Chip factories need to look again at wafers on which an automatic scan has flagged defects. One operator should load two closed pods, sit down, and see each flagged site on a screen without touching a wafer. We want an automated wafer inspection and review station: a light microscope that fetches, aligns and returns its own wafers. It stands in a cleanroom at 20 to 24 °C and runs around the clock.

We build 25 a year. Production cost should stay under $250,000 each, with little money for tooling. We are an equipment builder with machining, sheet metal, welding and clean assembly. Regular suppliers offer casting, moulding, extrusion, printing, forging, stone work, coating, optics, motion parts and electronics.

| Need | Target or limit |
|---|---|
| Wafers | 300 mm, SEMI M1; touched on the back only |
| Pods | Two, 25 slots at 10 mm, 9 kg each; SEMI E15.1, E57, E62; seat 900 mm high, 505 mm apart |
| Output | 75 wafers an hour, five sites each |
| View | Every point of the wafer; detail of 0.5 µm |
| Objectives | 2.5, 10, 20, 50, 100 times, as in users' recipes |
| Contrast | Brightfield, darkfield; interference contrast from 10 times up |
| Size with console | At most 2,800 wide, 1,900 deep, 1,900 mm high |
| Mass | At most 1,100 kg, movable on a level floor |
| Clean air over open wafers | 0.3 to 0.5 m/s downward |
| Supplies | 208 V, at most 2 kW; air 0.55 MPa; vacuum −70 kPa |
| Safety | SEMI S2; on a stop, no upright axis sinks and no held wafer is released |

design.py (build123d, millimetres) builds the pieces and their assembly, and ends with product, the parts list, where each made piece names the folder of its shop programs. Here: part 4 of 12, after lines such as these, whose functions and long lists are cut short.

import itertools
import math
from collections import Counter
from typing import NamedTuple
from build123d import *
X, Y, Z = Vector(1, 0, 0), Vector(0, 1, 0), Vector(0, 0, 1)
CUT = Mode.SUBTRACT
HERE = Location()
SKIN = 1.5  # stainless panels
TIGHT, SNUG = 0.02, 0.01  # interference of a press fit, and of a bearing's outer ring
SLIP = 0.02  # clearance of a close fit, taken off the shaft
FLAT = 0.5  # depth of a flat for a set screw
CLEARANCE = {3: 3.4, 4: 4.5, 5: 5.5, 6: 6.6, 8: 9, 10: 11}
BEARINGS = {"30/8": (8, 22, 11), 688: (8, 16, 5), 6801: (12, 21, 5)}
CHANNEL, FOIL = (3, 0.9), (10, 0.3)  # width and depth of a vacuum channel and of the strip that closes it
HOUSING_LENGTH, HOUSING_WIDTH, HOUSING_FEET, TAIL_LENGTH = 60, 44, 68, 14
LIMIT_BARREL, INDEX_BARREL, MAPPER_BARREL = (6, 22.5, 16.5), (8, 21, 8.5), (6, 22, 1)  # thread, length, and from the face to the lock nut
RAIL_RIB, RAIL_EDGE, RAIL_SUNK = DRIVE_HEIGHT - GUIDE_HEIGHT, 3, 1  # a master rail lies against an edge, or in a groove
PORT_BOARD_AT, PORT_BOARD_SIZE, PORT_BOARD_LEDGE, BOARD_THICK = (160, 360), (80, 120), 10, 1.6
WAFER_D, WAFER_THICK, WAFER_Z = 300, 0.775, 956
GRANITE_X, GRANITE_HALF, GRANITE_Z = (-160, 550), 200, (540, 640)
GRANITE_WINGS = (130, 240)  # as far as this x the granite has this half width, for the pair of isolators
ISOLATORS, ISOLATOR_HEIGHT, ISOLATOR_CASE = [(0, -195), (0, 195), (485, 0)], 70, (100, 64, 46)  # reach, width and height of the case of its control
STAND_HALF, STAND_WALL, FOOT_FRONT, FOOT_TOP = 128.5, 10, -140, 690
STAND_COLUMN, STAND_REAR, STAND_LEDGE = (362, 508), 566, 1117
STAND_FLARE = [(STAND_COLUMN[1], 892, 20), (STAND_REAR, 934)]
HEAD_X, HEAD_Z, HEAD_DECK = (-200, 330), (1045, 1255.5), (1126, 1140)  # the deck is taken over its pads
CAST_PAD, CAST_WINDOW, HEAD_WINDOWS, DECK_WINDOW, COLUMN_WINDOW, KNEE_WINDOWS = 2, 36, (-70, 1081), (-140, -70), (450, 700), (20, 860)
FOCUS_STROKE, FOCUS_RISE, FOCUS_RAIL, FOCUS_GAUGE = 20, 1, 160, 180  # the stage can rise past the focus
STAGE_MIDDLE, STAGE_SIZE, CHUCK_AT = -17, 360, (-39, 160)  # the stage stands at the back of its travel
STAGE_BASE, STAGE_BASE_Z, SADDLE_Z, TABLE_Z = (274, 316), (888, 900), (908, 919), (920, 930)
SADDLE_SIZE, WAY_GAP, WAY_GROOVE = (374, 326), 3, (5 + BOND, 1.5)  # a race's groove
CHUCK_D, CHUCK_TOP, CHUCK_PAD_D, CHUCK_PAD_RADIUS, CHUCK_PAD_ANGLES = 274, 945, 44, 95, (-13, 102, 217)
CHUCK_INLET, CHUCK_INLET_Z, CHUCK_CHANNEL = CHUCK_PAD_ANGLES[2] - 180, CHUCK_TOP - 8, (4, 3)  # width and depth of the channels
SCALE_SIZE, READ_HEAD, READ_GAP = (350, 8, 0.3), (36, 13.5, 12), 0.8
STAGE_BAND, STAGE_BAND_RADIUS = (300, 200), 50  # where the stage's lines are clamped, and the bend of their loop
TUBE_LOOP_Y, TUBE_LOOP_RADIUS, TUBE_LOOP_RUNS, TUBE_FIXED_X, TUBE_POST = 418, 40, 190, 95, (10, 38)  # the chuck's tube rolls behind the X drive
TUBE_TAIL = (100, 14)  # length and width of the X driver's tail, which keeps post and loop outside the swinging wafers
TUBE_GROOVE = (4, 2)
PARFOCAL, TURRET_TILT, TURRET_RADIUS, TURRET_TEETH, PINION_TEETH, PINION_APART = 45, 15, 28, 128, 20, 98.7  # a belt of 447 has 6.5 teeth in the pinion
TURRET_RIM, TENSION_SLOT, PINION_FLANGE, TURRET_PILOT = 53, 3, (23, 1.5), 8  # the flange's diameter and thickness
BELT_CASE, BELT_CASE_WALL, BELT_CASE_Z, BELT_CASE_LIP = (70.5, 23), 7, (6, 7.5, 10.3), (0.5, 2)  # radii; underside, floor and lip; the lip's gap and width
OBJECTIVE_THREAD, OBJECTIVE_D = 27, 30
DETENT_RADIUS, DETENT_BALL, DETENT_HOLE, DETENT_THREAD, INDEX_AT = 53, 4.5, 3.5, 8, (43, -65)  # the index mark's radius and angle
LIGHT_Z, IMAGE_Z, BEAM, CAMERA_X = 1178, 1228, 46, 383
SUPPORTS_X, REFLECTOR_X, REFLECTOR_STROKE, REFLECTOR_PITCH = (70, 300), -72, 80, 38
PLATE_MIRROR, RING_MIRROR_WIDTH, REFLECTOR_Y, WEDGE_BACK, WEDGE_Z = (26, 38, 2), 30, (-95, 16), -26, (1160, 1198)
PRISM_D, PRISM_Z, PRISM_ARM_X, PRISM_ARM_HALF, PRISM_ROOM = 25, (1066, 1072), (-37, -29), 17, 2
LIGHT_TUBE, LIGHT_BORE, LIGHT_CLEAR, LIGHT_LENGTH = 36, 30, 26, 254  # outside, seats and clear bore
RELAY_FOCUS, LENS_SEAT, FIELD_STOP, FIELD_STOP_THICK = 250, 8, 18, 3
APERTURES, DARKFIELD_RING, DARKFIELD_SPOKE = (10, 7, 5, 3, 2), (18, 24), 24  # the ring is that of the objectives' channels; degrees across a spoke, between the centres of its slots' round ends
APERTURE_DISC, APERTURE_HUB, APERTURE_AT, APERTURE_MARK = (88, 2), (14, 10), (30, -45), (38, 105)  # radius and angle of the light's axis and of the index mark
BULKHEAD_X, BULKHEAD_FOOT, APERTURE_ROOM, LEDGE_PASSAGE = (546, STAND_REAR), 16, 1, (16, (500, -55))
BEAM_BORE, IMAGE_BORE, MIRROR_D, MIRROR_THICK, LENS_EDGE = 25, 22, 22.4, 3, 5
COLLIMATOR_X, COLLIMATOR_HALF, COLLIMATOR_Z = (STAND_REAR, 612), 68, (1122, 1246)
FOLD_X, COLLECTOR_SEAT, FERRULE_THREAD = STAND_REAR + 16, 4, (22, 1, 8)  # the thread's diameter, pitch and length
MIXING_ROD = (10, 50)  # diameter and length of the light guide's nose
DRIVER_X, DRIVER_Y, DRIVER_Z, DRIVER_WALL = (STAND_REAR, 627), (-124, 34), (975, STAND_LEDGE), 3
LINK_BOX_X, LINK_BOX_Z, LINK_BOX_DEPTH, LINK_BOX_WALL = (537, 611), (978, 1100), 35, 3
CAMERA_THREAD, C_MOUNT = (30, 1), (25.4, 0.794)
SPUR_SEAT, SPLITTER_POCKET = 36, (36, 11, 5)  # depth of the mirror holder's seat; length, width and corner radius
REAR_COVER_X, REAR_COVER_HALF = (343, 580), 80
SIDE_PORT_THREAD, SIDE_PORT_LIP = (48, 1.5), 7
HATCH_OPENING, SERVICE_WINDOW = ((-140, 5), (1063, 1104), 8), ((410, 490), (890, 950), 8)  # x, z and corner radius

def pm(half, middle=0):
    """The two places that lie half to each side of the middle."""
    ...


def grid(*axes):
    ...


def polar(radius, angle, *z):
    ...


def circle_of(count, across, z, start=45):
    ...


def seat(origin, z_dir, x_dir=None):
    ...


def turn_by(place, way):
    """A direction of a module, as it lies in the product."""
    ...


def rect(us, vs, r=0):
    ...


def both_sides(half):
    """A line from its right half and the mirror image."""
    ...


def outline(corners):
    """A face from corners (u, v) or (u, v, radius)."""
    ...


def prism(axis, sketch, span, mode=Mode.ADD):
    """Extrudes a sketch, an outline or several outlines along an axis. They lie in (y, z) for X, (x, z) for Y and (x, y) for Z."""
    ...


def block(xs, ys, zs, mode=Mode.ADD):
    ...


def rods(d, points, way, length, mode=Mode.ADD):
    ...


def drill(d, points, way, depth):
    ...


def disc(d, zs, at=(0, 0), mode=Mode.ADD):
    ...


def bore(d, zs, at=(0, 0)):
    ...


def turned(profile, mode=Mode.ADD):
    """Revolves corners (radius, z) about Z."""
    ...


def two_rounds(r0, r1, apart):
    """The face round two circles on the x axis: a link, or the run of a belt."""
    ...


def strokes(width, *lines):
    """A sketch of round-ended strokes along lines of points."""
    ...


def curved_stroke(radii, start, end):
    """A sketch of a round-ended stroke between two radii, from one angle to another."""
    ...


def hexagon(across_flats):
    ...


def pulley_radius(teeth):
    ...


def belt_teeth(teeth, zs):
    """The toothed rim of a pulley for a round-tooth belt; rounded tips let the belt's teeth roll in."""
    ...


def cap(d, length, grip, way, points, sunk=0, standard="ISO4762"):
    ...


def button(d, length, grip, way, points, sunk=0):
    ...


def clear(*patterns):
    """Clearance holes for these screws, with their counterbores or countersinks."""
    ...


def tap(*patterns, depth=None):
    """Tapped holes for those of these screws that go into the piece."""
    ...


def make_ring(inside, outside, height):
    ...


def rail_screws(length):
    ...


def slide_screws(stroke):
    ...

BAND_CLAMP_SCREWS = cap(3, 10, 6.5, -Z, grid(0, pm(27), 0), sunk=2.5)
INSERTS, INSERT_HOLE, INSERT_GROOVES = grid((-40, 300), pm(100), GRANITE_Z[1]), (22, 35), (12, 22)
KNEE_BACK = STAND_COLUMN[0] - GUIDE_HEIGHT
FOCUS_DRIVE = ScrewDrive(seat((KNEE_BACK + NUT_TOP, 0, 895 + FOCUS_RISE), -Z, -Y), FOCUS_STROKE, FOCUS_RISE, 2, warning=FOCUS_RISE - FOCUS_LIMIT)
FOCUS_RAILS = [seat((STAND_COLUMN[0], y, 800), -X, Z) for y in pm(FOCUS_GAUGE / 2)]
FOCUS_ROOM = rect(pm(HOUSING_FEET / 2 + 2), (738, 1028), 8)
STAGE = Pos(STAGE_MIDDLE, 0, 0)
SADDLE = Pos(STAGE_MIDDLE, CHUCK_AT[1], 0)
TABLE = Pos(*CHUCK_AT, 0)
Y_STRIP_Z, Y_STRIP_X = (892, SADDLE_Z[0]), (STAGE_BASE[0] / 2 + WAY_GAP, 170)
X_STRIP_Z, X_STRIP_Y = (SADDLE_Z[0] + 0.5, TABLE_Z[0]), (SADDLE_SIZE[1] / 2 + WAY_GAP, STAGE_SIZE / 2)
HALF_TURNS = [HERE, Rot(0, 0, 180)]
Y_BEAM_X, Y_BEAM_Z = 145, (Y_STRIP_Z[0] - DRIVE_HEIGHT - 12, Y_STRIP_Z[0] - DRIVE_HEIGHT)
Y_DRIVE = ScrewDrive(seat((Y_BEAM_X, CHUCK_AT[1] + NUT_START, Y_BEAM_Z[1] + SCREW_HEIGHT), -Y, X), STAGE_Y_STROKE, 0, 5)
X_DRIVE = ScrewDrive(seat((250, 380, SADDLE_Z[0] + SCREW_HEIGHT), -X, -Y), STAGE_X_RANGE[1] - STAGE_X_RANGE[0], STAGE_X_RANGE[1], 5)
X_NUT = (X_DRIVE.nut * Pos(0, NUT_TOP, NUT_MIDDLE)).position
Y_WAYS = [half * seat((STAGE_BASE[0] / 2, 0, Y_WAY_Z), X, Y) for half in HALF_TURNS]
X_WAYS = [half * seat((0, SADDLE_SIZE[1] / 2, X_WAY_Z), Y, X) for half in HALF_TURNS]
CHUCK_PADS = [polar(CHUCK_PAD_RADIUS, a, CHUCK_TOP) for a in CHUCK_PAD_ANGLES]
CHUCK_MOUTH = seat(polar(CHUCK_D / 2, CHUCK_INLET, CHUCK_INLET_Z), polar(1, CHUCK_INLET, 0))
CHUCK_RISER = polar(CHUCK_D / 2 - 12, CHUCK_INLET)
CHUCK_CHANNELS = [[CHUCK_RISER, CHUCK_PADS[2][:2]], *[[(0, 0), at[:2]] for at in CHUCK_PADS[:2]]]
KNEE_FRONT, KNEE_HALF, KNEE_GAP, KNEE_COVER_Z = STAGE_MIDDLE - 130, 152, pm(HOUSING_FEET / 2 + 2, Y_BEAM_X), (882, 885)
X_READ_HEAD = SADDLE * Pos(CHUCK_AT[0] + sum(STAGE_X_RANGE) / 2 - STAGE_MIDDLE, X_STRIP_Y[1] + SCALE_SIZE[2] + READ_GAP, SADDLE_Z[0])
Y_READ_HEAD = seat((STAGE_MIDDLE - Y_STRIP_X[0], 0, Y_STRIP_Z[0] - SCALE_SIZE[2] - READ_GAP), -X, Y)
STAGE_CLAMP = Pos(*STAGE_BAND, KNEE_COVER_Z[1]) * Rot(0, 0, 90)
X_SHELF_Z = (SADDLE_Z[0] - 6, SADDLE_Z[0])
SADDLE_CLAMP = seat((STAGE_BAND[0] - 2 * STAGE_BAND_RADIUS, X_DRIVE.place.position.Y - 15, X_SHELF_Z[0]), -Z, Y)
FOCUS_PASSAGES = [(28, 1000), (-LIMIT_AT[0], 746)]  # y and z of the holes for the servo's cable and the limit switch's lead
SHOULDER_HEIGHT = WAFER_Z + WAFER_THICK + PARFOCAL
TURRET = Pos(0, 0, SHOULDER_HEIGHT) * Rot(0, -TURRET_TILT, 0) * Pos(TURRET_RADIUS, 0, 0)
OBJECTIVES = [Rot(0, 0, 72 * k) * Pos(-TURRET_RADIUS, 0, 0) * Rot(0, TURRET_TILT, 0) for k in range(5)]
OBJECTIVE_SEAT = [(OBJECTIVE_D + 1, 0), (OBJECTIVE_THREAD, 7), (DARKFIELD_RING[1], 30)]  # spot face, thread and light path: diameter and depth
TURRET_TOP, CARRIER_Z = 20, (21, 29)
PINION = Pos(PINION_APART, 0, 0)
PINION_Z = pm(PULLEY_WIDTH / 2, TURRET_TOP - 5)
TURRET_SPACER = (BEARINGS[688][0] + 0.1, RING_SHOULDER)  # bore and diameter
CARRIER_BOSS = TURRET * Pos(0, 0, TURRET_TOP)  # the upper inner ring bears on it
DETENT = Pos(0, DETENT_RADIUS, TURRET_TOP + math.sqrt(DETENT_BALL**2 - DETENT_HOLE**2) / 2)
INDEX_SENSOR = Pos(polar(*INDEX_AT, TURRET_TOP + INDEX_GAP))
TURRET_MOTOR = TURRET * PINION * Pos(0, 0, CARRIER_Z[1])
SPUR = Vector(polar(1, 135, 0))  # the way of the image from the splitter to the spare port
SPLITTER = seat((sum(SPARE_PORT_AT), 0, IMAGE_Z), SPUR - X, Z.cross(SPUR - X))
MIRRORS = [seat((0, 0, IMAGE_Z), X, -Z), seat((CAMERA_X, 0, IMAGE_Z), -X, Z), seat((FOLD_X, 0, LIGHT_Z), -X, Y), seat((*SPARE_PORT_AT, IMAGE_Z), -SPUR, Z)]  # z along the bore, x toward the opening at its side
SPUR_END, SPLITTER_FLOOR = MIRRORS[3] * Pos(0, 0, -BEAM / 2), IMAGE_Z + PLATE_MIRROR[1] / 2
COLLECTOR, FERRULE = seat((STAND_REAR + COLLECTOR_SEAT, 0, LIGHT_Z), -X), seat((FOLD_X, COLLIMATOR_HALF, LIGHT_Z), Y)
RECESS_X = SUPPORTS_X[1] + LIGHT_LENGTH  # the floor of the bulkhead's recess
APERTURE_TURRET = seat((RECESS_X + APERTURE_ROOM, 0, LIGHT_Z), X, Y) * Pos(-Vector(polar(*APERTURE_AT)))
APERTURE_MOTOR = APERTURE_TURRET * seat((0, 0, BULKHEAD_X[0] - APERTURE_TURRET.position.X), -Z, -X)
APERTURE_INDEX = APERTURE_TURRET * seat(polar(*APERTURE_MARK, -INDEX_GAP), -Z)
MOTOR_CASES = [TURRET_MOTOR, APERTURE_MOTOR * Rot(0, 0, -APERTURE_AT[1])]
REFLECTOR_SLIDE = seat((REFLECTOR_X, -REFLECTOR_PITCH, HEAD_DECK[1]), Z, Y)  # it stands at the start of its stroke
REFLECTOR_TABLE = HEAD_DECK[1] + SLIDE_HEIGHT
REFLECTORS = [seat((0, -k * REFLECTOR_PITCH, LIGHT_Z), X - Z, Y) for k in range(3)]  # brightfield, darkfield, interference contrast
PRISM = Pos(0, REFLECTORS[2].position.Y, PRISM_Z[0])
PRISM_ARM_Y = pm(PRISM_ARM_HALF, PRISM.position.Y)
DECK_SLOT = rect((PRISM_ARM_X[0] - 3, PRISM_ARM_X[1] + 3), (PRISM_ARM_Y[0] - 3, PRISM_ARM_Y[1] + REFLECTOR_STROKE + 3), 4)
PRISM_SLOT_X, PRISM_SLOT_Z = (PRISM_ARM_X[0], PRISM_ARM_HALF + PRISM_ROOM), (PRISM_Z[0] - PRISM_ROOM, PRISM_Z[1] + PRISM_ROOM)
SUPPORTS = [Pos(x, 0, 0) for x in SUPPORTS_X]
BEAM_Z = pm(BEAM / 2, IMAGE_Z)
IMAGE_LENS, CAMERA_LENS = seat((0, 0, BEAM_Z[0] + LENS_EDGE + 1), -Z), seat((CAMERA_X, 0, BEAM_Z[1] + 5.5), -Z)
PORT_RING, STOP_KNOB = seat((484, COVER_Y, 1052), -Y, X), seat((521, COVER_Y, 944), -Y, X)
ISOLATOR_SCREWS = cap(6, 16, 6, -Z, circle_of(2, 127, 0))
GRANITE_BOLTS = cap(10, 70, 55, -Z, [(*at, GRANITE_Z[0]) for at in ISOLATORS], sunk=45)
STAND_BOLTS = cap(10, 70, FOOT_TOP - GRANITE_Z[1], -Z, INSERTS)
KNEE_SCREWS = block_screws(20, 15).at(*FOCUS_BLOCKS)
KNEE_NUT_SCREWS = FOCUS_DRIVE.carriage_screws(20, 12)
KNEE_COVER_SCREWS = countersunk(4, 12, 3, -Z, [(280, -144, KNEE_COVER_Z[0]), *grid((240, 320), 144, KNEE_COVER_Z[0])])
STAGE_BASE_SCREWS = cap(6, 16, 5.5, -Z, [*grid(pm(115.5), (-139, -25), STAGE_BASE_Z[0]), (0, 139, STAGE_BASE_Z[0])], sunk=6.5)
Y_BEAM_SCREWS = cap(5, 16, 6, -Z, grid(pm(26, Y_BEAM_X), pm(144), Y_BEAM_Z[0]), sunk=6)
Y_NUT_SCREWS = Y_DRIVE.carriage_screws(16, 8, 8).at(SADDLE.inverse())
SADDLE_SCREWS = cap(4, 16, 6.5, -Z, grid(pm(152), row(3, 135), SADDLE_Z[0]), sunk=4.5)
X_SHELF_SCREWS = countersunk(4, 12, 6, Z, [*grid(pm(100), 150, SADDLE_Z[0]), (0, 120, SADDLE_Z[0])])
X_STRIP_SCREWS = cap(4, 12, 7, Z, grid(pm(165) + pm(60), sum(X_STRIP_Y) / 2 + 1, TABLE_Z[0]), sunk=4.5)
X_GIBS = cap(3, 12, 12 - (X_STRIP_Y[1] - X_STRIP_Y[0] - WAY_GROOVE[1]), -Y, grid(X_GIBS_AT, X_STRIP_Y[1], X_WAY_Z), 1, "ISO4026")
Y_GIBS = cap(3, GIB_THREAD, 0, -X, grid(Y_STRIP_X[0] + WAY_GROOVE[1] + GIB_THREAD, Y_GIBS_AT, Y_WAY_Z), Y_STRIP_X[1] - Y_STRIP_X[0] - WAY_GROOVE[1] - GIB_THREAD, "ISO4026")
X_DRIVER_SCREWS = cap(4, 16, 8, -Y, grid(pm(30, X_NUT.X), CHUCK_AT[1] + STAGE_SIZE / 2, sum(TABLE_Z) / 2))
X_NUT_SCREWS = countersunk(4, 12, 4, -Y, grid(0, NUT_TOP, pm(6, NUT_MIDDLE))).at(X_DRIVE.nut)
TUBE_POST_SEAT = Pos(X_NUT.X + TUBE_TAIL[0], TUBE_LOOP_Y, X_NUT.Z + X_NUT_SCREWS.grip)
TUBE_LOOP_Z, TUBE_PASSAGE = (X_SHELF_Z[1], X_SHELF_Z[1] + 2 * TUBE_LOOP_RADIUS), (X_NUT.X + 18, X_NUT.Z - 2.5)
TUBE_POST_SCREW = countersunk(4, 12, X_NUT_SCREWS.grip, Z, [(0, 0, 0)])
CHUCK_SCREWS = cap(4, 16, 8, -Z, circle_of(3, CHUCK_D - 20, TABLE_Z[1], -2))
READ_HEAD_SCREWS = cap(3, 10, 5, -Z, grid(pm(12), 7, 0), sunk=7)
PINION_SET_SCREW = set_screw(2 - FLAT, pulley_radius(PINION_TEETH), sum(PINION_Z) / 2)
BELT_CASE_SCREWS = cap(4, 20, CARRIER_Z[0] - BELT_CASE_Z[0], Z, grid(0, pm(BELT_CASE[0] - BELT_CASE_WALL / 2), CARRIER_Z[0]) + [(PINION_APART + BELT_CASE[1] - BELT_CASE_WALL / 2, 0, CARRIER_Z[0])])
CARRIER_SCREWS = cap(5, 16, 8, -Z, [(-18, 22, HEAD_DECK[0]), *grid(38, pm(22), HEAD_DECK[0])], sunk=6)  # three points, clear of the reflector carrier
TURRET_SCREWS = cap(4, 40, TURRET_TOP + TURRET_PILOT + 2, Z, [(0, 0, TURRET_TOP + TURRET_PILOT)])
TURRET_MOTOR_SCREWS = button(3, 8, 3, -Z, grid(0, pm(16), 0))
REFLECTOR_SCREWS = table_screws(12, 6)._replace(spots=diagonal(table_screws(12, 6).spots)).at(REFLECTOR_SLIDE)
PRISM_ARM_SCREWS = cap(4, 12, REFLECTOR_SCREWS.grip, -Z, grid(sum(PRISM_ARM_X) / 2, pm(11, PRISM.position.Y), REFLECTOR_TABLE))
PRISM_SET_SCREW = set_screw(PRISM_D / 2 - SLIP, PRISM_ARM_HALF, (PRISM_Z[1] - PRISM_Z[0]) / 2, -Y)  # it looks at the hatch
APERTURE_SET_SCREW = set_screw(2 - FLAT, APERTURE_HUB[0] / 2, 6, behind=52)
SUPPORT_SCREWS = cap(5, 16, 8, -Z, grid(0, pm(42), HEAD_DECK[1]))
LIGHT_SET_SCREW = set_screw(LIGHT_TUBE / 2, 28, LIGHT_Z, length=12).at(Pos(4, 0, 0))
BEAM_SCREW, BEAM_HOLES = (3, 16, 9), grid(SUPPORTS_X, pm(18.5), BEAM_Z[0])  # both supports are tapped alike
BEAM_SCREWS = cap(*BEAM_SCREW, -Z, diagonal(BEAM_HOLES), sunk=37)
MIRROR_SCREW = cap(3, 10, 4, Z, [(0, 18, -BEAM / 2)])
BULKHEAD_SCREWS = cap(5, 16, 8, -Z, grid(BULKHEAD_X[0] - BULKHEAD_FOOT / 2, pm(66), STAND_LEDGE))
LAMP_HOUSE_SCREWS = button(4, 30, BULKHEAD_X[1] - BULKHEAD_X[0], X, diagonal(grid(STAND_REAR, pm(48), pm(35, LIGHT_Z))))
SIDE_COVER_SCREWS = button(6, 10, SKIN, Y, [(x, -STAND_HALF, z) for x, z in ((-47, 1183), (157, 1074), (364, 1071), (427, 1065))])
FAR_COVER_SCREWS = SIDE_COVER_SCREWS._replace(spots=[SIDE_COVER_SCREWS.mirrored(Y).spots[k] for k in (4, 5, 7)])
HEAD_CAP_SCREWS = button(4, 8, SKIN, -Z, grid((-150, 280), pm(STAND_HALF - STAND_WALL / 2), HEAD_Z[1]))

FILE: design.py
REAR_COVER_SCREWS = button(4, 8, SKIN, -Z, grid(STAND_REAR - 8, pm(35), HEAD_Z[1]))
HATCH_SCREWS = button(4, 12, 4 + SKIN, Y, grid((-128, -10), -STAND_HALF, 1111))
LINK_BOX_SCREWS = cap(4, 40, LINK_BOX_DEPTH - 3 + SKIN, Y, grid(548, -STAND_HALF, (986, 1092)), sunk=3)
DRIVER_BOX_SCREWS = cap(4, 16, 7, -X, grid(STAND_REAR, pm(45, sum(DRIVER_Y) / 2), DRIVER_Z[0] - 9))
DRIVER_BOARD_SCREWS = button(3, 8, BOARD_THICK, Z, [(-63.5, 0, BOARD_THICK), *grid(63.5, pm(52), BOARD_THICK)])
EARTH_SCREW, STAND_EARTH = button(6, 10, 1, -Z, [(0, 0, 0)]), seat((482, STAND_HALF, 790), Y, -Z)
STAND_THREADS = [rail_screws(FOCUS_RAIL).at(*FOCUS_RAILS), *FOCUS_DRIVE.bed_screws, slide_screws(REFLECTOR_STROKE).at(REFLECTOR_SLIDE), SUPPORT_SCREWS.at(*SUPPORTS)]
STAND_THREADS += [BULKHEAD_SCREWS, SIDE_COVER_SCREWS, FAR_COVER_SCREWS, HEAD_CAP_SCREWS, HATCH_SCREWS, LINK_BOX_SCREWS, DRIVER_BOX_SCREWS, EARTH_SCREW.at(STAND_EARTH)]
KNEE_THREADS = [STAGE_BASE_SCREWS.at(STAGE), Y_BEAM_SCREWS, KNEE_COVER_SCREWS, READ_HEAD_SCREWS.at(Y_READ_HEAD)]
LIFTING_POINTS, KNEE_CLAMPS = grid(230, pm(80), HEAD_DECK[1] - CAST_PAD), grid((272, 308), pm(122), 730)


def make_isolator():
    """Stiff steel springs carry the granite, so that the stage's travel leans it 1 mrad at most; sensors and voice coils cancel the floor's vibration.
    The ring under its top plate sets it to the middle between its stops."""
    with BuildPart() as isolator:
        reach, width, height = ISOLATOR_CASE
        prism(Z, rect(pm(55), pm(55), 8), (0, ISOLATOR_SCREWS.grip))
        turned([(0, 0), (52, 0), (52, 54, 2), (30, 54), (30, 64), (42, 64), (42, ISOLATOR_HEIGHT), (0, ISOLATOR_HEIGHT)])
        prism(Z, hexagon(65), (56, 62))
        prism(Z, rect((0, reach), pm(width / 2), 3), (0, height))
        bore(10, (ISOLATOR_HEIGHT - 20, ISOLATOR_HEIGHT))
        clear(ISOLATOR_SCREWS)
    return isolator.part


def make_granite_plate():
    with BuildPart() as plate:
        (left, right), (step, wing) = GRANITE_X, GRANITE_WINGS
        prism(Z, [(x, y) for y, x in both_sides([(wing, left), (wing, step), (GRANITE_HALF, step), (GRANITE_HALF, right)])], GRANITE_Z)
        clear(GRANITE_BOLTS)
        drill(INSERT_HOLE[0], INSERTS, -Z, INSERT_HOLE[1])
    return plate.part


def make_granite_insert():
    """Bonded in just under the granite's face, with two grooves for the resin; it also takes a lifting eye."""
    with BuildPart() as insert:
        r = INSERT_HOLE[0] / 2 - 0.05
        turned(rect((STAND_BOLTS.d / 2, r), (-30.2, -0.2)))
        for down in INSERT_GROOVES:
            turned(rect((r - 1.45, r), pm(2, -0.2 - down)), CUT)
    return insert.part


def stand_pads():
    """The faces that are machined, as (the way they look, their place along it, their spans on the other two axes)."""
    (front, _), (under, deck), (x, y, _) = STAND_COLUMN, HEAD_DECK, REFLECTOR_SLIDE.position
    rails = [(-X, front, pm(15, y), (FOOT_TOP + 3, 900)) for y in pm(FOCUS_GAUGE / 2)]
    optics = [(Z, deck, (x - 34, SUPPORTS_X[0] + 12), (y - 66, 54)), (Z, deck, pm(12, SUPPORTS_X[1]), pm(54))]
    return [*rails, *optics, (-Z, under, (-30, 50), pm(34))]


def stand_casting():
    """A C frame: ribbed foot, hollow column, and a head of H section that carries turret and optics."""
    with BuildPart() as casting:
        (front, back), inner, (under, deck) = STAND_COLUMN, STAND_HALF - STAND_WALL, HEAD_DECK
        side = [(FOOT_FRONT, GRANITE_Z[1]), (back, GRANITE_Z[1]), *STAND_FLARE, (STAND_REAR, STAND_LEDGE), (HEAD_X[1], STAND_LEDGE, 6), (HEAD_X[1], HEAD_Z[1])]
        side += [(HEAD_X[0], HEAD_Z[1]), (HEAD_X[0], HEAD_Z[0], 4), (front + CAST_PAD, HEAD_Z[0], 10), (front + CAST_PAD, FOOT_TOP, 3), (FOOT_FRONT, FOOT_TOP, 10)]
        prism(Y, side, pm(STAND_HALF))
        prism(Z, rect((HEAD_X[0] + STAND_WALL, HEAD_X[1] + 20), pm(inner), 10), (deck - CAST_PAD, HEAD_Z[1]), CUT)
        prism(Z, rect((HEAD_X[0] + STAND_WALL, HEAD_X[1] - 16), pm(inner), 10), (HEAD_Z[0], under + CAST_PAD), CUT)
        wall = front + RAIL_RIB + 14
        core = [(wall, GRANITE_Z[1]), (back - STAND_WALL, GRANITE_Z[1]), (back - STAND_WALL, 897, 10), (STAND_REAR - 16, 936, 10)]
        prism(Y, core + [(STAND_REAR - 16, STAND_LEDGE - 14, 10), (HEAD_X[1], STAND_LEDGE - 14, 3), (HEAD_X[1], HEAD_Z[0] + 14, 3), (wall, HEAD_Z[0] + 14, 10)], pm(inner), CUT)
        prism(Z, [rect((front + 15, wall + 20), ys, 8) for ys in ((-inner, -50), (50, inner))], (GRANITE_Z[1], HEAD_Z[0] + 20), CUT)  # behind the rails
        cells = [rect(xs, ys, 10) for xs in ((-128, -52), (72, 216), (228, front + 10)) for ys in ((-70, -6), (6, 70))]
        cells += [rect(xs, ys, 10) for xs in ((-128, -56), (-24, 124), (136, 284), (316, front - 6)) for ys in ((-inner, -82), (82, inner))]
        prism(Z, cells, (GRANITE_Z[1], FOOT_TOP - 12), CUT)
        prism(Z, rect((-40, 60), pm(70), 10), (GRANITE_Z[1], FOOT_TOP), CUT)  # lets the cutter up to the turret's pad
        prism(X, FOCUS_ROOM, (front, front + RAIL_RIB), CUT)
        for way, at, *spans in stand_pads():
            prism(X if way.X else Z, rect(*spans, 4), (at, at - sum(way) * CAST_PAD))
        drill(CAST_WINDOW, [(STAND_REAR, *HEAD_WINDOWS)], -X, STAND_REAR - HEAD_X[1] + 20)  # windows for the leads
        drill(CAST_WINDOW, [(COLUMN_WINDOW[0], STAND_HALF, COLUMN_WINDOW[1])], -Y, STAND_WALL)
        bore(CAST_WINDOW, HEAD_DECK, DECK_WINDOW)
        prism(Y, [rect(*HATCH_OPENING), rect(*SERVICE_WINDOW)], (-STAND_HALF, -inner), CUT)
    return casting.part


def make_stand():
    with BuildPart() as stand:
        add(stand_casting())
        bore(30, HEAD_DECK)
        drill(12, [(STAND_COLUMN[0] + RAIL_RIB, *at) for at in FOCUS_PASSAGES], X, 14)
        drill(10, LIFTING_POINTS, -Z, 14)  # tapped for lifting eyes
        prism(Z, DECK_SLOT, HEAD_DECK, CUT)  # the prism arm runs in it
        bore(LEDGE_PASSAGE[0], (STAND_LEDGE - 15, STAND_LEDGE), LEDGE_PASSAGE[1])
        for d, at in ((6, STOP_KNOB), (SIDE_PORT_THREAD[0], PORT_RING)):
            drill(d, [at.position], Y, SKIN + STAND_WALL)
        clear(STAND_BOLTS, CARRIER_SCREWS)
        tap(*STAND_THREADS)
    return stand.part


def knee_casting():
    """The stage carrier: a back plate with two tapering cheeks, a front bar and a cross rib."""
    with BuildPart() as casting:
        front, top, (left, right) = KNEE_FRONT, STAGE_BASE_Z[0], KNEE_GAP
        side = [(front, top - 36, 4), (240, 730, 40), (KNEE_BACK, 730), (KNEE_BACK, KNEE_COVER_Z[0]), (right, KNEE_COVER_Z[0]), (right, Y_BEAM_Z[0]), (left, Y_BEAM_Z[0]), (left, top), (front, top)]
        prism(Y, side, pm(KNEE_HALF))
        prism(Z, [rect((front + 26, 88), pm(130), 12), rect((left, KNEE_BACK - KNEE_SCREWS.grip), pm(136), 12)], (720, top), CUT)
        prism(Z, rect((right, KNEE_BACK - KNEE_NUT_SCREWS.grip), pm(50), 3), (720, top), CUT)
        block((260, KNEE_BACK), pm(KNEE_HALF), (730, 738))
        prism(Z, [rect((250, x + 12), pm(12, y), 6) for x, y, _ in INSERTS[2:]], (730, 738), CUT)  # for the stand's bolts
        block((Y_READ_HEAD.position.X, front), pm(READ_HEAD[0] / 2), (top - 14, top))
        drill(CAST_WINDOW, [(KNEE_WINDOWS[0], -KNEE_HALF, KNEE_WINDOWS[1])], Y, 2 * KNEE_HALF)
    return casting.part


def make_knee():
    with BuildPart() as knee:
        add(knee_casting())
        drill(CLEARANCE[6], KNEE_CLAMPS, Z, 8)  # hold it on the mill
        clear(KNEE_SCREWS, KNEE_NUT_SCREWS)
        tap(*KNEE_THREADS)
    return knee.part


def make_knee_cover():
    """Its tongue at the back carries the loop of the stage's lines."""
    with BuildPart() as cover:
        left, (tongue, _), back = Y_BEAM_X + 25, pm(KNEE_BACK - STAGE_BAND[0], STAGE_BAND[0]), STAGE_BAND[1] + 15
        prism(Z, [(left, -KNEE_HALF, 2), (KNEE_BACK, -KNEE_HALF, 2), (KNEE_BACK, back, 2), (tongue, back, 2), (tongue, KNEE_HALF, 6), (left, KNEE_HALF, 2)], KNEE_COVER_Z)
        clear(KNEE_COVER_SCREWS)
        tap(BAND_CLAMP_SCREWS.at(STAGE_CLAMP))
    return cover.part


# ---- XY stage: three black plates on wire-race guides


def way_floors(ways, across=False):
    """The floors of the races' grooves, with z out of the metal: in the plate, or across the gap in the strip."""
    return [way * (Pos(0, 0, WAY_GAP) * Rot(180, 0, 0) if across else HERE) * Pos(0, 0, -WAY_GROOVE[1]) for way in ways]


def way_grooves(floors, length):
    width, depth = WAY_GROOVE
    add([Solid.make_box(length, width, depth, Plane(floor * Pos(-length / 2, -width / 2, 0))) for floor in floors], mode=CUT)


def make_stage_base():
    with BuildPart() as base:
        block(pm(STAGE_BASE[0] / 2), pm(STAGE_BASE[1] / 2), STAGE_BASE_Z)
        prism(Z, rect(pm(55), pm(61), 8), STAGE_BASE_Z, CUT)
        way_grooves(way_floors(Y_WAYS), STAGE_BASE[1])
        drill(4, [(17, -STAGE_BASE[1] / 2, sum(STAGE_BASE_Z) / 2)], Y, 10)  # for the transport lock
        clear(STAGE_BASE_SCREWS)
    return base.part


def make_fixed_race(length):
    """Two hardened wires on a backing strip."""
    with BuildPart() as race:
        prism(X, both_sides([(2.48, -1.5), (2.48, 1.3, 0.6), (1.1, 1.3, 0.6), (0, 0.2)]), pm(length / 2))
    return race.part


def make_moving_race(length):
    """The mating race with its row of balls. On each axis one is bonded in, and gib screws press the other until there is no play."""
    with BuildPart() as race:
        prism(X, both_sides([(0, 0.2), (1.5, 1.7), (2.48, 1.7), (2.48, WAY_GAP + 1.5)]), pm(length / 2))
    return race.part


def make_y_strip():
    """Both are drilled alike: the right one takes the nut block's screws, the left one the gib screws."""
    with BuildPart() as strip:
        block(Y_STRIP_X, pm(STAGE_SIZE / 2 - 2), Y_STRIP_Z)
        way_grooves(way_floors(Y_WAYS[:1], across=True), STAGE_SIZE)
        drill(CLEARANCE[Y_GIBS.d], [p for p, _ in Y_GIBS.spots], X, Y_GIBS.sunk)
        tap(SADDLE_SCREWS, Y_GIBS)
        clear(Y_NUT_SCREWS)
    return strip.part


def make_y_drive_beam():
    with BuildPart() as beam:
        block(pm(HOUSING_FEET / 2, Y_BEAM_X), (Y_DRIVE.tail.position.Y - TAIL_LENGTH, Y_DRIVE.place.position.Y), Y_BEAM_Z)
        clear(Y_BEAM_SCREWS)
        tap(*Y_DRIVE.bed_screws)
    return beam.part


def make_saddle():
    with BuildPart() as saddle:
        block(pm(SADDLE_SIZE[0] / 2), pm(SADDLE_SIZE[1] / 2), SADDLE_Z)
        way_grooves(way_floors(X_WAYS), SADDLE_SIZE[0])
        clear(SADDLE_SCREWS)
        tap(X_SHELF_SCREWS)
    return saddle.part


def make_x_drive_shelf():
    with BuildPart() as shelf:
        drive = X_DRIVE.within(SADDLE.inverse())
        left, right = drive.tail.position.X - TAIL_LENGTH, drive.place.position.X
        front, back = drive.place.position.Y - HOUSING_FEET / 2, TUBE_LOOP_Y + 5 - CHUCK_AT[1]
        prism(Z, [(-120, 108), (120, 108), (120, front, 6), (right, front), (right, back), (left, back), (left, front), (-120, front, 6)], X_SHELF_Z)
        prism(Z, strokes(TUBE_GROOVE[0], grid((left, right), TUBE_LOOP_Y - CHUCK_AT[1])), (X_SHELF_Z[1] - TUBE_GROOVE[1], X_SHELF_Z[1]), CUT)  # the tube's loop unrolls into it, and its fixed run is bonded in
        clear(X_SHELF_SCREWS)
        tap(BAND_CLAMP_SCREWS.at(SADDLE.inverse() * SADDLE_CLAMP), depth=X_SHELF_SCREWS.grip)
        tap(*drive.bed_screws, READ_HEAD_SCREWS.at(SADDLE.inverse() * X_READ_HEAD))
    return shelf.part


def make_scale_tape():
    with BuildPart() as tape:
        length, width, thickness = SCALE_SIZE
        block(pm(length / 2), pm(width / 2), (0, thickness))
    return tape.part


def make_read_head():
    """Stands on z = 0 and looks toward -y."""
    with BuildPart() as head:
        length, depth, height = READ_HEAD
        prism(Z, rect(pm(length / 2), (0, depth), 1), (0, height))
        block(pm(6), (0, 0.5), pm(3, height / 2), CUT)
        clear(READ_HEAD_SCREWS)
    return head.part


def make_stage_table():
    with BuildPart() as table:
        block(pm(STAGE_SIZE / 2), pm(STAGE_SIZE / 2), TABLE_Z)
        chamfer(table.edges().group_by(Axis.Z)[-1], 0.5)
        drill(4, [(-20, -STAGE_SIZE / 2, sum(TABLE_Z) / 2)], Y, 10)  # for the transport lock
        tap(X_STRIP_SCREWS.at(*HALF_TURNS), X_DRIVER_SCREWS.at(TABLE.inverse()), CHUCK_SCREWS)
    return table.part


def make_x_strip():
    with BuildPart() as strip:
        block(pm(STAGE_SIZE / 2), X_STRIP_Y, X_STRIP_Z)
        way_grooves(way_floors(X_WAYS[:1], across=True), STAGE_SIZE)
        tap(X_GIBS)
        clear(X_STRIP_SCREWS)
    return strip.part


def make_x_driver():
    """Ties the table's back edge to the nut block. Its tail points away from the exchange arm and carries the tube's post."""
    with BuildPart() as driver:
        edge, top = CHUCK_AT[1] + STAGE_SIZE / 2, X_NUT.Z + X_NUT_SCREWS.grip
        back = edge + X_DRIVER_SCREWS.grip
        block(pm(37, X_NUT.X), (edge, back), (TABLE_Z[0] + 1.5, top))
        tip, (near, far) = TUBE_TAIL[0] + TUBE_TAIL[1] / 2, pm(TUBE_TAIL[1] / 2, TUBE_LOOP_Y)
        head = both_sides([(12, back, 8), (37, back), (37, edge)])
        prism(Z, [(X_NUT.X + u, *rest) for u, *rest in [*head, (-12, far, 4), (tip, far, 4), (tip, near, 4), (12, near, 8)]], (X_NUT.Z, top))
        drill(4.2, [(TUBE_PASSAGE[0], edge, TUBE_PASSAGE[1])], Y, X_DRIVER_SCREWS.grip)
        clear(X_DRIVER_SCREWS, X_NUT_SCREWS, TUBE_POST_SCREW.at(TUBE_POST_SEAT))
    return driver.part


def make_tube_post():
    """Its eye grips the moving end of the loop in the chuck's vacuum tube."""
    with BuildPart() as post:
        d, height = TUBE_POST
        disc(d, (0, height))
        drill(4, [(-d / 2, 0, TUBE_LOOP_Z[1] - TUBE_POST_SEAT.position.Z)], X, d)
        tap(TUBE_POST_SCREW)
    return post.part


def make_chuck():
    with BuildPart() as chuck:
        foot, (width, depth) = TABLE_Z[1], CHUCK_CHANNEL
        disc(CHUCK_D, (foot, CHUCK_TOP))
        rods(CHUCK_PAD_D + 12, CHUCK_PADS, Z, 1)
        prism(Z, strokes(26, *[[(p.X, p.Y), (2 * p.X, 2 * p.Y)] for p, _ in CHUCK_SCREWS.spots]), (foot + CHUCK_SCREWS.grip, WAFER_Z), CUT)
        drill(20, [(x, y, z + 1) for x, y, z in CHUCK_PADS], -Z, 5)
        prism(Z, strokes(FOIL[0], *CHUCK_CHANNELS), (foot, foot + FOIL[1] + 0.2), CUT)
        prism(Z, strokes(width, *CHUCK_CHANNELS), (foot, foot + depth), CUT)
        drill(2.5, CHUCK_PADS, -Z, CHUCK_TOP - foot)
        bore(3.5, (foot, CHUCK_INLET_Z + 3), CHUCK_RISER)
        drill(3, [CHUCK_MOUTH.position], turn_by(CHUCK_MOUTH, -Z), 12)
        clear(CHUCK_SCREWS)
    return chuck.part


def make_chuck_strip():
    """Bonded into the chuck's underside, it closes the channels from the inlet to the three pads."""
    with BuildPart() as strip:
        prism(Z, strokes(FOIL[0] - 0.3, *CHUCK_CHANNELS), (TABLE_Z[1] + 0.2, TABLE_Z[1] + 0.2 + FOIL[1]))
    return strip.part


def make_chuck_pad():
    with BuildPart() as pad:
        top = WAFER_Z - CHUCK_TOP
        turned([(1, -3.9), (9.97, -3.9), (9.97, 1), (CHUCK_PAD_D / 2, 1), (CHUCK_PAD_D / 2, top), (1, top)])
        turned(rect((16.8, 18), (top - 0.5, top)), CUT)
        block(pm(17.5), pm(0.6), (top - 0.5, top), CUT)
    return pad.part


# ---- Turret and objectives


def make_turret_carrier():
    """Hangs under the head's deck; its slanted plate carries the turret and its motor, and the prism slides into its slot."""
    with BuildPart() as carrier:
        prism(Z, rect((-26, 46), pm(30), 6), (SHOULDER_HEIGHT, HEAD_DECK[0]))
        split(bisect_by=Plane(TURRET * Pos(0, 0, CARRIER_Z[1] - 1)), keep=Keep.TOP)
        extrude(TURRET * Pos(0, 0, CARRIER_Z[0]) * two_rounds(*BELT_CASE, PINION_APART), CARRIER_Z[1] - CARRIER_Z[0], dir=turn_by(TURRET, Z))
        bore(DARKFIELD_RING[1], (SHOULDER_HEIGHT, HEAD_DECK[0]))
        block(PRISM_SLOT_X, pm(30), PRISM_SLOT_Z, CUT)
        drill(10, [(TURRET * PINION).position], turn_by(TURRET, Z), CARRIER_Z[1])
        for d, at in ((DETENT_THREAD, DETENT), (8, INDEX_SENSOR)):
            drill(d, [(TURRET * at * Pos(0, 0, -1)).position], turn_by(TURRET, Z), 10)
        rods(TURRET_SPACER[1], [CARRIER_BOSS.position], turn_by(TURRET, Z), CARRIER_Z[1] - TURRET_TOP)
        drill(BEARINGS[688][0] + SLIP, [CARRIER_BOSS.position], turn_by(TURRET, Z), TURRET_PILOT)
        tap(CARRIER_SCREWS, TURRET_SCREWS.at(TURRET))
        tap(TURRET_MOTOR_SCREWS.at(TURRET_MOTOR), BELT_CASE_SCREWS.at(TURRET), depth=CARRIER_Z[1] - CARRIER_Z[0])
    return carrier.part


def make_belt_case():
    """Shuts belt, pinion and detent in against the carrier. Its lip stands under the turret's teeth, so that their dust stays in the gutter."""
    with BuildPart() as case:
        (under, floor, lip), (gap, width) = BELT_CASE_Z, BELT_CASE_LIP
        prism(Z, two_rounds(*BELT_CASE, PINION_APART), (under, CARRIER_Z[0]))
        prism(Z, two_rounds(*[r - BELT_CASE_WALL for r in BELT_CASE], PINION_APART), (floor, CARRIER_Z[0]), CUT)
        disc(2 * (TURRET_RIM + gap + width), (floor, lip))
        bore(2 * (TURRET_RIM + gap), (under, lip))
        clear(BELT_CASE_SCREWS)
    return case.part


def turret_blank():
    with BuildPart() as blank:
        rim, slope, proud = TURRET_RIM, math.tan(math.radians(TURRET_TILT)), 1.5
        turned([(0, -7), (TURRET_RADIUS - (7 - proud) / slope, -7), (rim, (rim - TURRET_RADIUS) * slope - proud), (rim, TURRET_TOP), (0, TURRET_TOP)])
        belt_teeth(TURRET_TEETH, (TURRET_TOP - 9, TURRET_TOP))
        bore(14, (-7, TURRET_TOP))
        bore(BEARINGS[688][1] - SNUG, (-7, 5))
        bore(BEARINGS[688][1] - SNUG, (TURRET_TOP - 5, TURRET_TOP))
        drill(DETENT_HOLE, circle_of(len(OBJECTIVES), 2 * DETENT_RADIUS, TURRET_TOP, 90), -Z, 3)
        drill(8, [polar(*INDEX_AT, TURRET_TOP)], -Z, 4)  # the index sensor's mark
    return blank.part


def make_turret():
    with BuildPart() as turret:
        add(turret_blank())
        for d, depth in OBJECTIVE_SEAT:
            add([Solid.make_cylinder(d / 2, depth + 3, Plane(at).offset(-3)) for at in OBJECTIVES], mode=CUT)
    return turret.part


def make_detent_body():
    """A spring plunger, built about its ball."""
    with BuildPart() as body:
        r = DETENT_BALL / 2 + 0.03
        turned([(2.06, -0.95), (3.2, -0.95), (DETENT_THREAD / 2, 0), (DETENT_THREAD / 2, 15), (0, 15), (0, 3.5), (r, 3.5), (r, -0.3)])
        prism(Z, hexagon(4), (12, 15), CUT)
    return body.part


def make_detent_ball():
    with BuildPart() as ball:
        Sphere(DETENT_BALL / 2)
    return ball.part


def make_turret_spindle():
    """Its end is centred in the carrier and doesn't bottom there: the screw clamps both inner rings and the spacer."""
    with BuildPart() as spindle:
        disc(BEARINGS[688][0], (0, TURRET_TOP + TURRET_PILOT - 0.5))
        disc(TURRET_SPACER[1], (-2, 0))
        clear(TURRET_SCREWS)
    return spindle.part


def make_turret_spacer():
    """Between the inner rings. It is lapped at assembly until the bearings, back to back, are preloaded."""
    return make_ring(*TURRET_SPACER, TURRET_TOP - 2 * BEARINGS[688][2])


def make_turret_motor_case():
    """Its face lies on z = 0. One turns the objectives' turret, another the apertures'."""
    with BuildPart() as case:
        flange = (0, TURRET_MOTOR_SCREWS.grip)
        disc(22, (0, 55))
        prism(Z, rect(pm(11), pm(20), 6), flange)
        bore(4.1, (0, 10.05))
        slots = [grid(pm(TENSION_SLOT / 2), p.Y) for p, _ in TURRET_MOTOR_SCREWS.spots]
        prism(Z, strokes(CLEARANCE[TURRET_MOTOR_SCREWS.d], *slots), flange, CUT)  # it slides to tension the belt, or to centre the apertures
    return case.part


def make_turret_motor_shaft():
    with BuildPart() as shaft:
        end = PINION_Z[0] - PINION_FLANGE[1] - CARRIER_Z[1]
        disc(4 - SLIP, (end, 10))
        block(pm(2), (2 - FLAT, 2), (end, end + 10), CUT)
    return shaft.part


def make_turret_pinion():
    with BuildPart() as pinion:
        (d, thick), (low, high) = PINION_FLANGE, PINION_Z
        belt_teeth(PINION_TEETH, PINION_Z)
        disc(d, (low - thick, low))
        disc(d, (high, high + thick))
        bore(4, (0, TURRET_TOP))
        tap(PINION_SET_SCREW, depth=pulley_radius(PINION_TEETH))
    return pinion.part


def make_objective(length, tip):
    """Darkfield light runs down a ring channel between three webs, and is turned in on the wafer at the tip. The lenses are drawn as one core"""
    with BuildPart() as lens:
        r, neck, (inner, outer), (near, far) = OBJECTIVE_D / 2, OBJECTIVE_THREAD / 2, [d / 2 for d in DARKFIELD_RING], pm(1, tip / 2 - 2)
        barrel = [(r, 0), (r, -23), (r + 0.4, -23), (r + 0.4, -26), (r - 1.2, -26), (r - 1.2, r - 1.2 - tip / 2 - length), (tip / 2, -length)]
        turned([(0, 4.5), (neck, 4.5), (neck, 0), *barrel, (near - 0.5, -length), (near - 1.5, 1 - length), (0, 1 - length)])
        channel = Plane.XZ * outline([(inner, 4.5), (outer, 4.5), (outer, -26), (far, -length), (near, -length), (inner, -26)])
        revolve([Rot(0, 0, 120 * k) * channel for k in range(3)], Axis.Z, 110, mode=CUT)
    return lens.part


# ---- Reflector changer, illuminator and image path


def wedge_slant():
    """The corners (x, z) of the carrier's slant, from its foot over the mirrors' ledge to its top."""
    _, length, thick = PLATE_MIRROR
    spots = [(REFLECTORS[0] * Pos(0, along, -behind)).position for along, behind in ((-length / 2, 0), (-length / 2, thick), (length / 2 + 3, thick))]
    return [(WEDGE_Z[0] - LIGHT_Z, WEDGE_Z[0]), *[(p.X, p.Z) for p in spots]]

def make_reflector_carrier():
    """Three mirrors lie in a row on its slant and turn the light down; the image comes up through them and its bores.

    Brightfield: a half mirror. Darkfield: a ring mirror, which lights only the objective's ring channel.
    Interference contrast: a polarising mirror, with the prism on the arm below it.
    """
    with BuildPart() as carrier:
        (foot, top), tail, slant = WEDGE_Z, REFLECTOR_X - 22, wedge_slant()
        prism(Y, [(WEDGE_BACK, foot), *slant, (slant[-1][0], top), (WEDGE_BACK, top)], REFLECTOR_Y)
        block((tail, WEDGE_BACK), REFLECTOR_Y, (REFLECTOR_TABLE, REFLECTOR_TABLE + REFLECTOR_SCREWS.grip))
        drill(IMAGE_BORE, [(0, at.position.Y, top) for at in REFLECTORS], -Z, top - foot)
        clear(REFLECTOR_SCREWS, PRISM_ARM_SCREWS)
    return carrier.part


def make_plate_mirror(width=PLATE_MIRROR[0]):
    """Its coated face lies on z = 0."""
    with BuildPart() as glass:
        _, length, thick = PLATE_MIRROR
        block(pm(width / 2), pm(length / 2), (-thick, 0))
    return glass.part


def make_ring_mirror():
    """Its slanted hole is as wide as the inside of the darkfield ring, and lets the image through."""
    with BuildPart() as glass:
        add(make_plate_mirror(RING_MIRROR_WIDTH))
        drill(DARKFIELD_RING[0], [(Z - Y) * 15], Y - Z, 50)
    return glass.part


def make_prism_arm():
    """Hangs from the reflector carrier through the deck, and brings the prism over the objective together with the polarising mirror."""
    with BuildPart() as arm:
        (back, front), (under, over) = PRISM_ARM_X, PRISM_Z
        prism(Y, [(back, under), (PRISM_ARM_HALF, under), (PRISM_ARM_HALF, over), (front, over, 6), (front, REFLECTOR_TABLE), (back, REFLECTOR_TABLE)], PRISM_ARM_Y)
        drill(PRISM_D, [PRISM.position], Z, over - under)
        tap(PRISM_ARM_SCREWS)
        tap(PRISM_SET_SCREW.at(PRISM), depth=PRISM_ARM_HALF)
    return arm.part


def make_nomarski_prism():
    """It is turned until it shears along the slide, at 45 degrees to the light's polarisation; the slide's last 4 mm either way then set the bias."""
    with BuildPart() as cell:
        r, thick = PRISM_D / 2 - SLIP, PRISM_Z[1] - PRISM_Z[0]
        turned([(0, 1.5), (r - 2, 1.5), (r - 2, 0), (r, 0), (r, thick), (r - 2, thick), (r - 2, thick - 1.5), (0, thick - 1.5)])
    return cell.part


def make_optics_support():
    with BuildPart() as support:
        foot = HEAD_DECK[1]
        prism(X, both_sides([(50, foot), (50, foot + SUPPORT_SCREWS.grip), (28, foot + SUPPORT_SCREWS.grip, 4), (28, BEAM_Z[0])]), pm(8))
        drill(LIGHT_TUBE + 0.1, [(-8, 0, LIGHT_Z)], X, 16)
        clear(SUPPORT_SCREWS)
        tap(cap(*BEAM_SCREW, -Z, BEAM_HOLES).at(SUPPORTS[0].inverse()), LIGHT_SET_SCREW)
    return support.part


def make_rear_bulkhead():
    """Holds the illuminator's rear end and the aperture turret's motor; the turret turns in its recess, which the collimator shuts."""
    with BuildPart() as bulkhead:
        half, (front, back), (_, y, z) = REAR_COVER_HALF - SKIN - 0.5, BULKHEAD_X, APERTURE_TURRET.position
        prism(X, both_sides([(half, STAND_LEDGE), (half, HEAD_Z[1], 4)]), BULKHEAD_X)
        block((front - BULKHEAD_FOOT, front), pm(half), (STAND_LEDGE, STAND_LEDGE + BULKHEAD_SCREWS.grip))
        drill(APERTURE_DISC[0] + 2 * APERTURE_ROOM, [(RECESS_X, y, z)], X, back - RECESS_X)
        drill(LIGHT_TUBE + 0.1, [(front, 0, LIGHT_Z)], X, back - front)
        drill(10, [APERTURE_MOTOR.position], X, RECESS_X - front)
        drill(INDEX_BARREL[0], [APERTURE_INDEX.position], -X, INDEX_BARREL[2])
        drill(5, [p for p, _ in APERTURE_SET_SCREW.at(APERTURE_TURRET).spots], Z, HEAD_Z[1] - z)  # for the set screw's key
        clear(BULKHEAD_SCREWS, LAMP_HOUSE_SCREWS)
        tap(REAR_COVER_SCREWS)
        tap(TURRET_MOTOR_SCREWS.at(MOTOR_CASES[1]), depth=RECESS_X - front)
    return bulkhead.part


def make_illuminator_tube():
    """Two of these give Koehler light; each has a lens on the shoulder at one end, and a stop in its focus just past the other.

    The collector lights the aperture turret behind the rear tube, and both lenses image its opening, as large as it is, in the objective's pupil.
    The field stop between the tubes is evenly lit; the front lens and the objective image it on the wafer.
    """
    with BuildPart() as tube:
        turned(rect((LIGHT_CLEAR / 2, LIGHT_TUBE / 2), (0, LIGHT_LENGTH)))
        bore(LIGHT_BORE, (0, LENS_SEAT))
    return tube.part


def make_lens(d, crown, rim=0.3):
    with BuildPart() as lens:
        r = d / 2 - rim
        disc(d - 0.06, (0, LENS_EDGE))
        with BuildSketch(Plane.XZ):
            with BuildLine():
                ThreePointArc((-r, LENS_EDGE), (0, LENS_EDGE + crown), (r, LENS_EDGE))
                Line((r, LENS_EDGE), (-r, LENS_EDGE))
            make_face()
            split(bisect_by=Plane.YZ)
        revolve(axis=Axis.Z)
    return lens.part


def make_field_stop():
    """Lies between the two tubes in the rear support. It is as wide as the camera's field, which is the same for every objective."""
    with BuildPart() as stop:
        r, edge = LIGHT_TUBE / 2, FIELD_STOP / 2
        turned([(edge, 0), (r, 0), (r, FIELD_STOP_THICK), (edge + 2, FIELD_STOP_THICK), (edge, 0.3)])
    return stop.part


def make_aperture_turret():
    """Five round stops suit the objectives' pupils; the sixth is the darkfield ring, whose middle hangs on three spokes."""
    with BuildPart() as turret:
        (d, thick), (radius, first) = APERTURE_DISC, APERTURE_AT
        *rounds, ring = circle_of(len(APERTURES) + 1, 2 * radius, 0, first)
        disc(d, (0, thick))
        disc(APERTURE_HUB[0], (0, APERTURE_HUB[1]))
        for opening, at in zip(APERTURES, rounds):
            drill(opening, [at], Z, thick)
        for k in range(3):
            prism(Z, Pos(ring) * curved_stroke([across / 2 for across in DARKFIELD_RING], *pm(60 - DARKFIELD_SPOKE / 2, 120 * k)), (0, thick), CUT)
        drill(INDEX_BARREL[0], [polar(*APERTURE_MARK, 0)], Z, thick)  # the index sensor's mark
        bore(4, (0, APERTURE_HUB[1]))
        tap(APERTURE_SET_SCREW, depth=APERTURE_HUB[0] / 2)
    return turret.part


def mirror_plane(behind):
    return Plane((0, 0, 0), z_dir=X + Z).offset(-behind)


def make_mirror_holder():
    """Closes the end of a bore; its screw sets the way in which the mirror looks."""
    with BuildPart() as holder:
        end, r = -BEAM / 2, (BEAM_BORE - 2 * SLIP) / 2
        turned([(0, end - MIRROR_SCREW.grip), (BEAM / 2 - 1, end - MIRROR_SCREW.grip), (BEAM / 2 - 1, end), (r, end), (r, 7.5), (0, 7.5)])
        split(bisect_by=mirror_plane(MIRROR_THICK), keep=Keep.BOTTOM)
        clear(MIRROR_SCREW)
    return holder.part


def make_mirror():
    with BuildPart() as glass:
        disc(MIRROR_D, pm(MIRROR_D))
        split(bisect_by=mirror_plane(0), keep=Keep.BOTTOM)
        split(bisect_by=mirror_plane(MIRROR_THICK))
    return glass.part


def make_fibre_collimator():
    """The light guide screws in from the far side; a mirror turns its light through the collector lens onto the aperture turret."""
    with BuildPart() as house:
        (front, back), (d, pitch, length) = COLLIMATOR_X, FERRULE_THREAD
        prism(X, rect(pm(COLLIMATOR_HALF), COLLIMATOR_Z, 3), COLLIMATOR_X)
        prism(X, [rect(pm(30), pm(12, z), 7) for z in pm(36, LIGHT_Z)] + [rect((-62, -24), pm(20, LIGHT_Z), 7)], (front, front + 30), CUT)
        drill(BEAM_BORE, [(front, 0, LIGHT_Z)], X, back - front)
        drill(BEAM, [(FOLD_X + BEAM / 2, 0, LIGHT_Z)], X, back - front)
        drill(LIGHT_BORE, [COLLECTOR.position], -X, COLLECTOR_SEAT)
        for across, depth in ((d, length + 3 * pitch), (MIXING_ROD[0] + 2, COLLIMATOR_HALF)):
            drill(across, [FERRULE.position], -Y, depth)
        tap(LAMP_HOUSE_SCREWS, MIRROR_SCREW.at(MIRRORS[2]))
    return house.part


def make_guide_ferrule():
    """The end of the light guide. Its mixing rod ends in the collector's focus, and lights the whole darkfield ring evenly."""
    with BuildPart() as ferrule:
        d, _, length = FERRULE_THREAD
        turned([(0, -length), (d / 2, -length), (d / 2, 0), (13, 0), (13, 8, 1), (7, 8), (6, 28), (0, 28)])
        disc(MIXING_ROD[0], (-MIXING_ROD[1], 0))
    return ferrule.part


def splitter_pocket():
    """The corners of the pocket on whose wall the splitter is glued."""
    (length, width, corner), thick = SPLITTER_POCKET, PLATE_MIRROR[2]
    spots = [(SPLITTER * Pos(along, 0, across)).position for along, across, _ in rect(pm(length / 2), (-thick, width - thick))]
    return [(p.X, p.Y, corner) for p in spots]


def make_beam_tube():
    """Leads the image from the optical axis to the camera. The lens in its mouth forms it half way along the bore.

    A half mirror in a pocket sends a share along the spur and up the spare port, where the image stands 52 over the plate.
    """
    with BuildPart() as beam:
        half, ends = BEAM / 2, (-BEAM / 2, CAMERA_X + BEAM / 2)
        left, right = [(SPUR_END * Pos(0, side, 0)).position for side in (half, -half)]
        spur = [(right.X + right.Y - half, half, 10), (right.X, right.Y), (left.X, left.Y), (-half, left.X + left.Y + half, 10)]
        prism(Z, [(ends[0], -half), (ends[1], -half), (ends[1], half), *spur], BEAM_Z)
        drill(BEAM_BORE, [(ends[0], 0, IMAGE_Z)], X, ends[1] - ends[0])
        bore(IMAGE_BORE, (BEAM_Z[0], IMAGE_Z))
        bore(LIGHT_BORE, (BEAM_Z[0], IMAGE_LENS.position.Z))
        drill(IMAGE_BORE, [MIRRORS[1].position, MIRRORS[3].position], Z, half)
        bore(CAMERA_THREAD[0], (IMAGE_Z + 13, BEAM_Z[1]), (CAMERA_X, 0))
        drill(BEAM_BORE, [SPUR_END.position], -SPUR, SPUR_SEAT)
        drill(IMAGE_BORE, [SPUR_END.position], -SPUR, (SPUR_END.position - SPLITTER.position).length)
        prism(Z, splitter_pocket(), (BEAM_Z[0], SPLITTER_FLOOR), CUT)
        clear(BEAM_SCREWS)
        tap(MIRROR_SCREW.at(*MIRRORS[:2], MIRRORS[3]))
    return beam.part
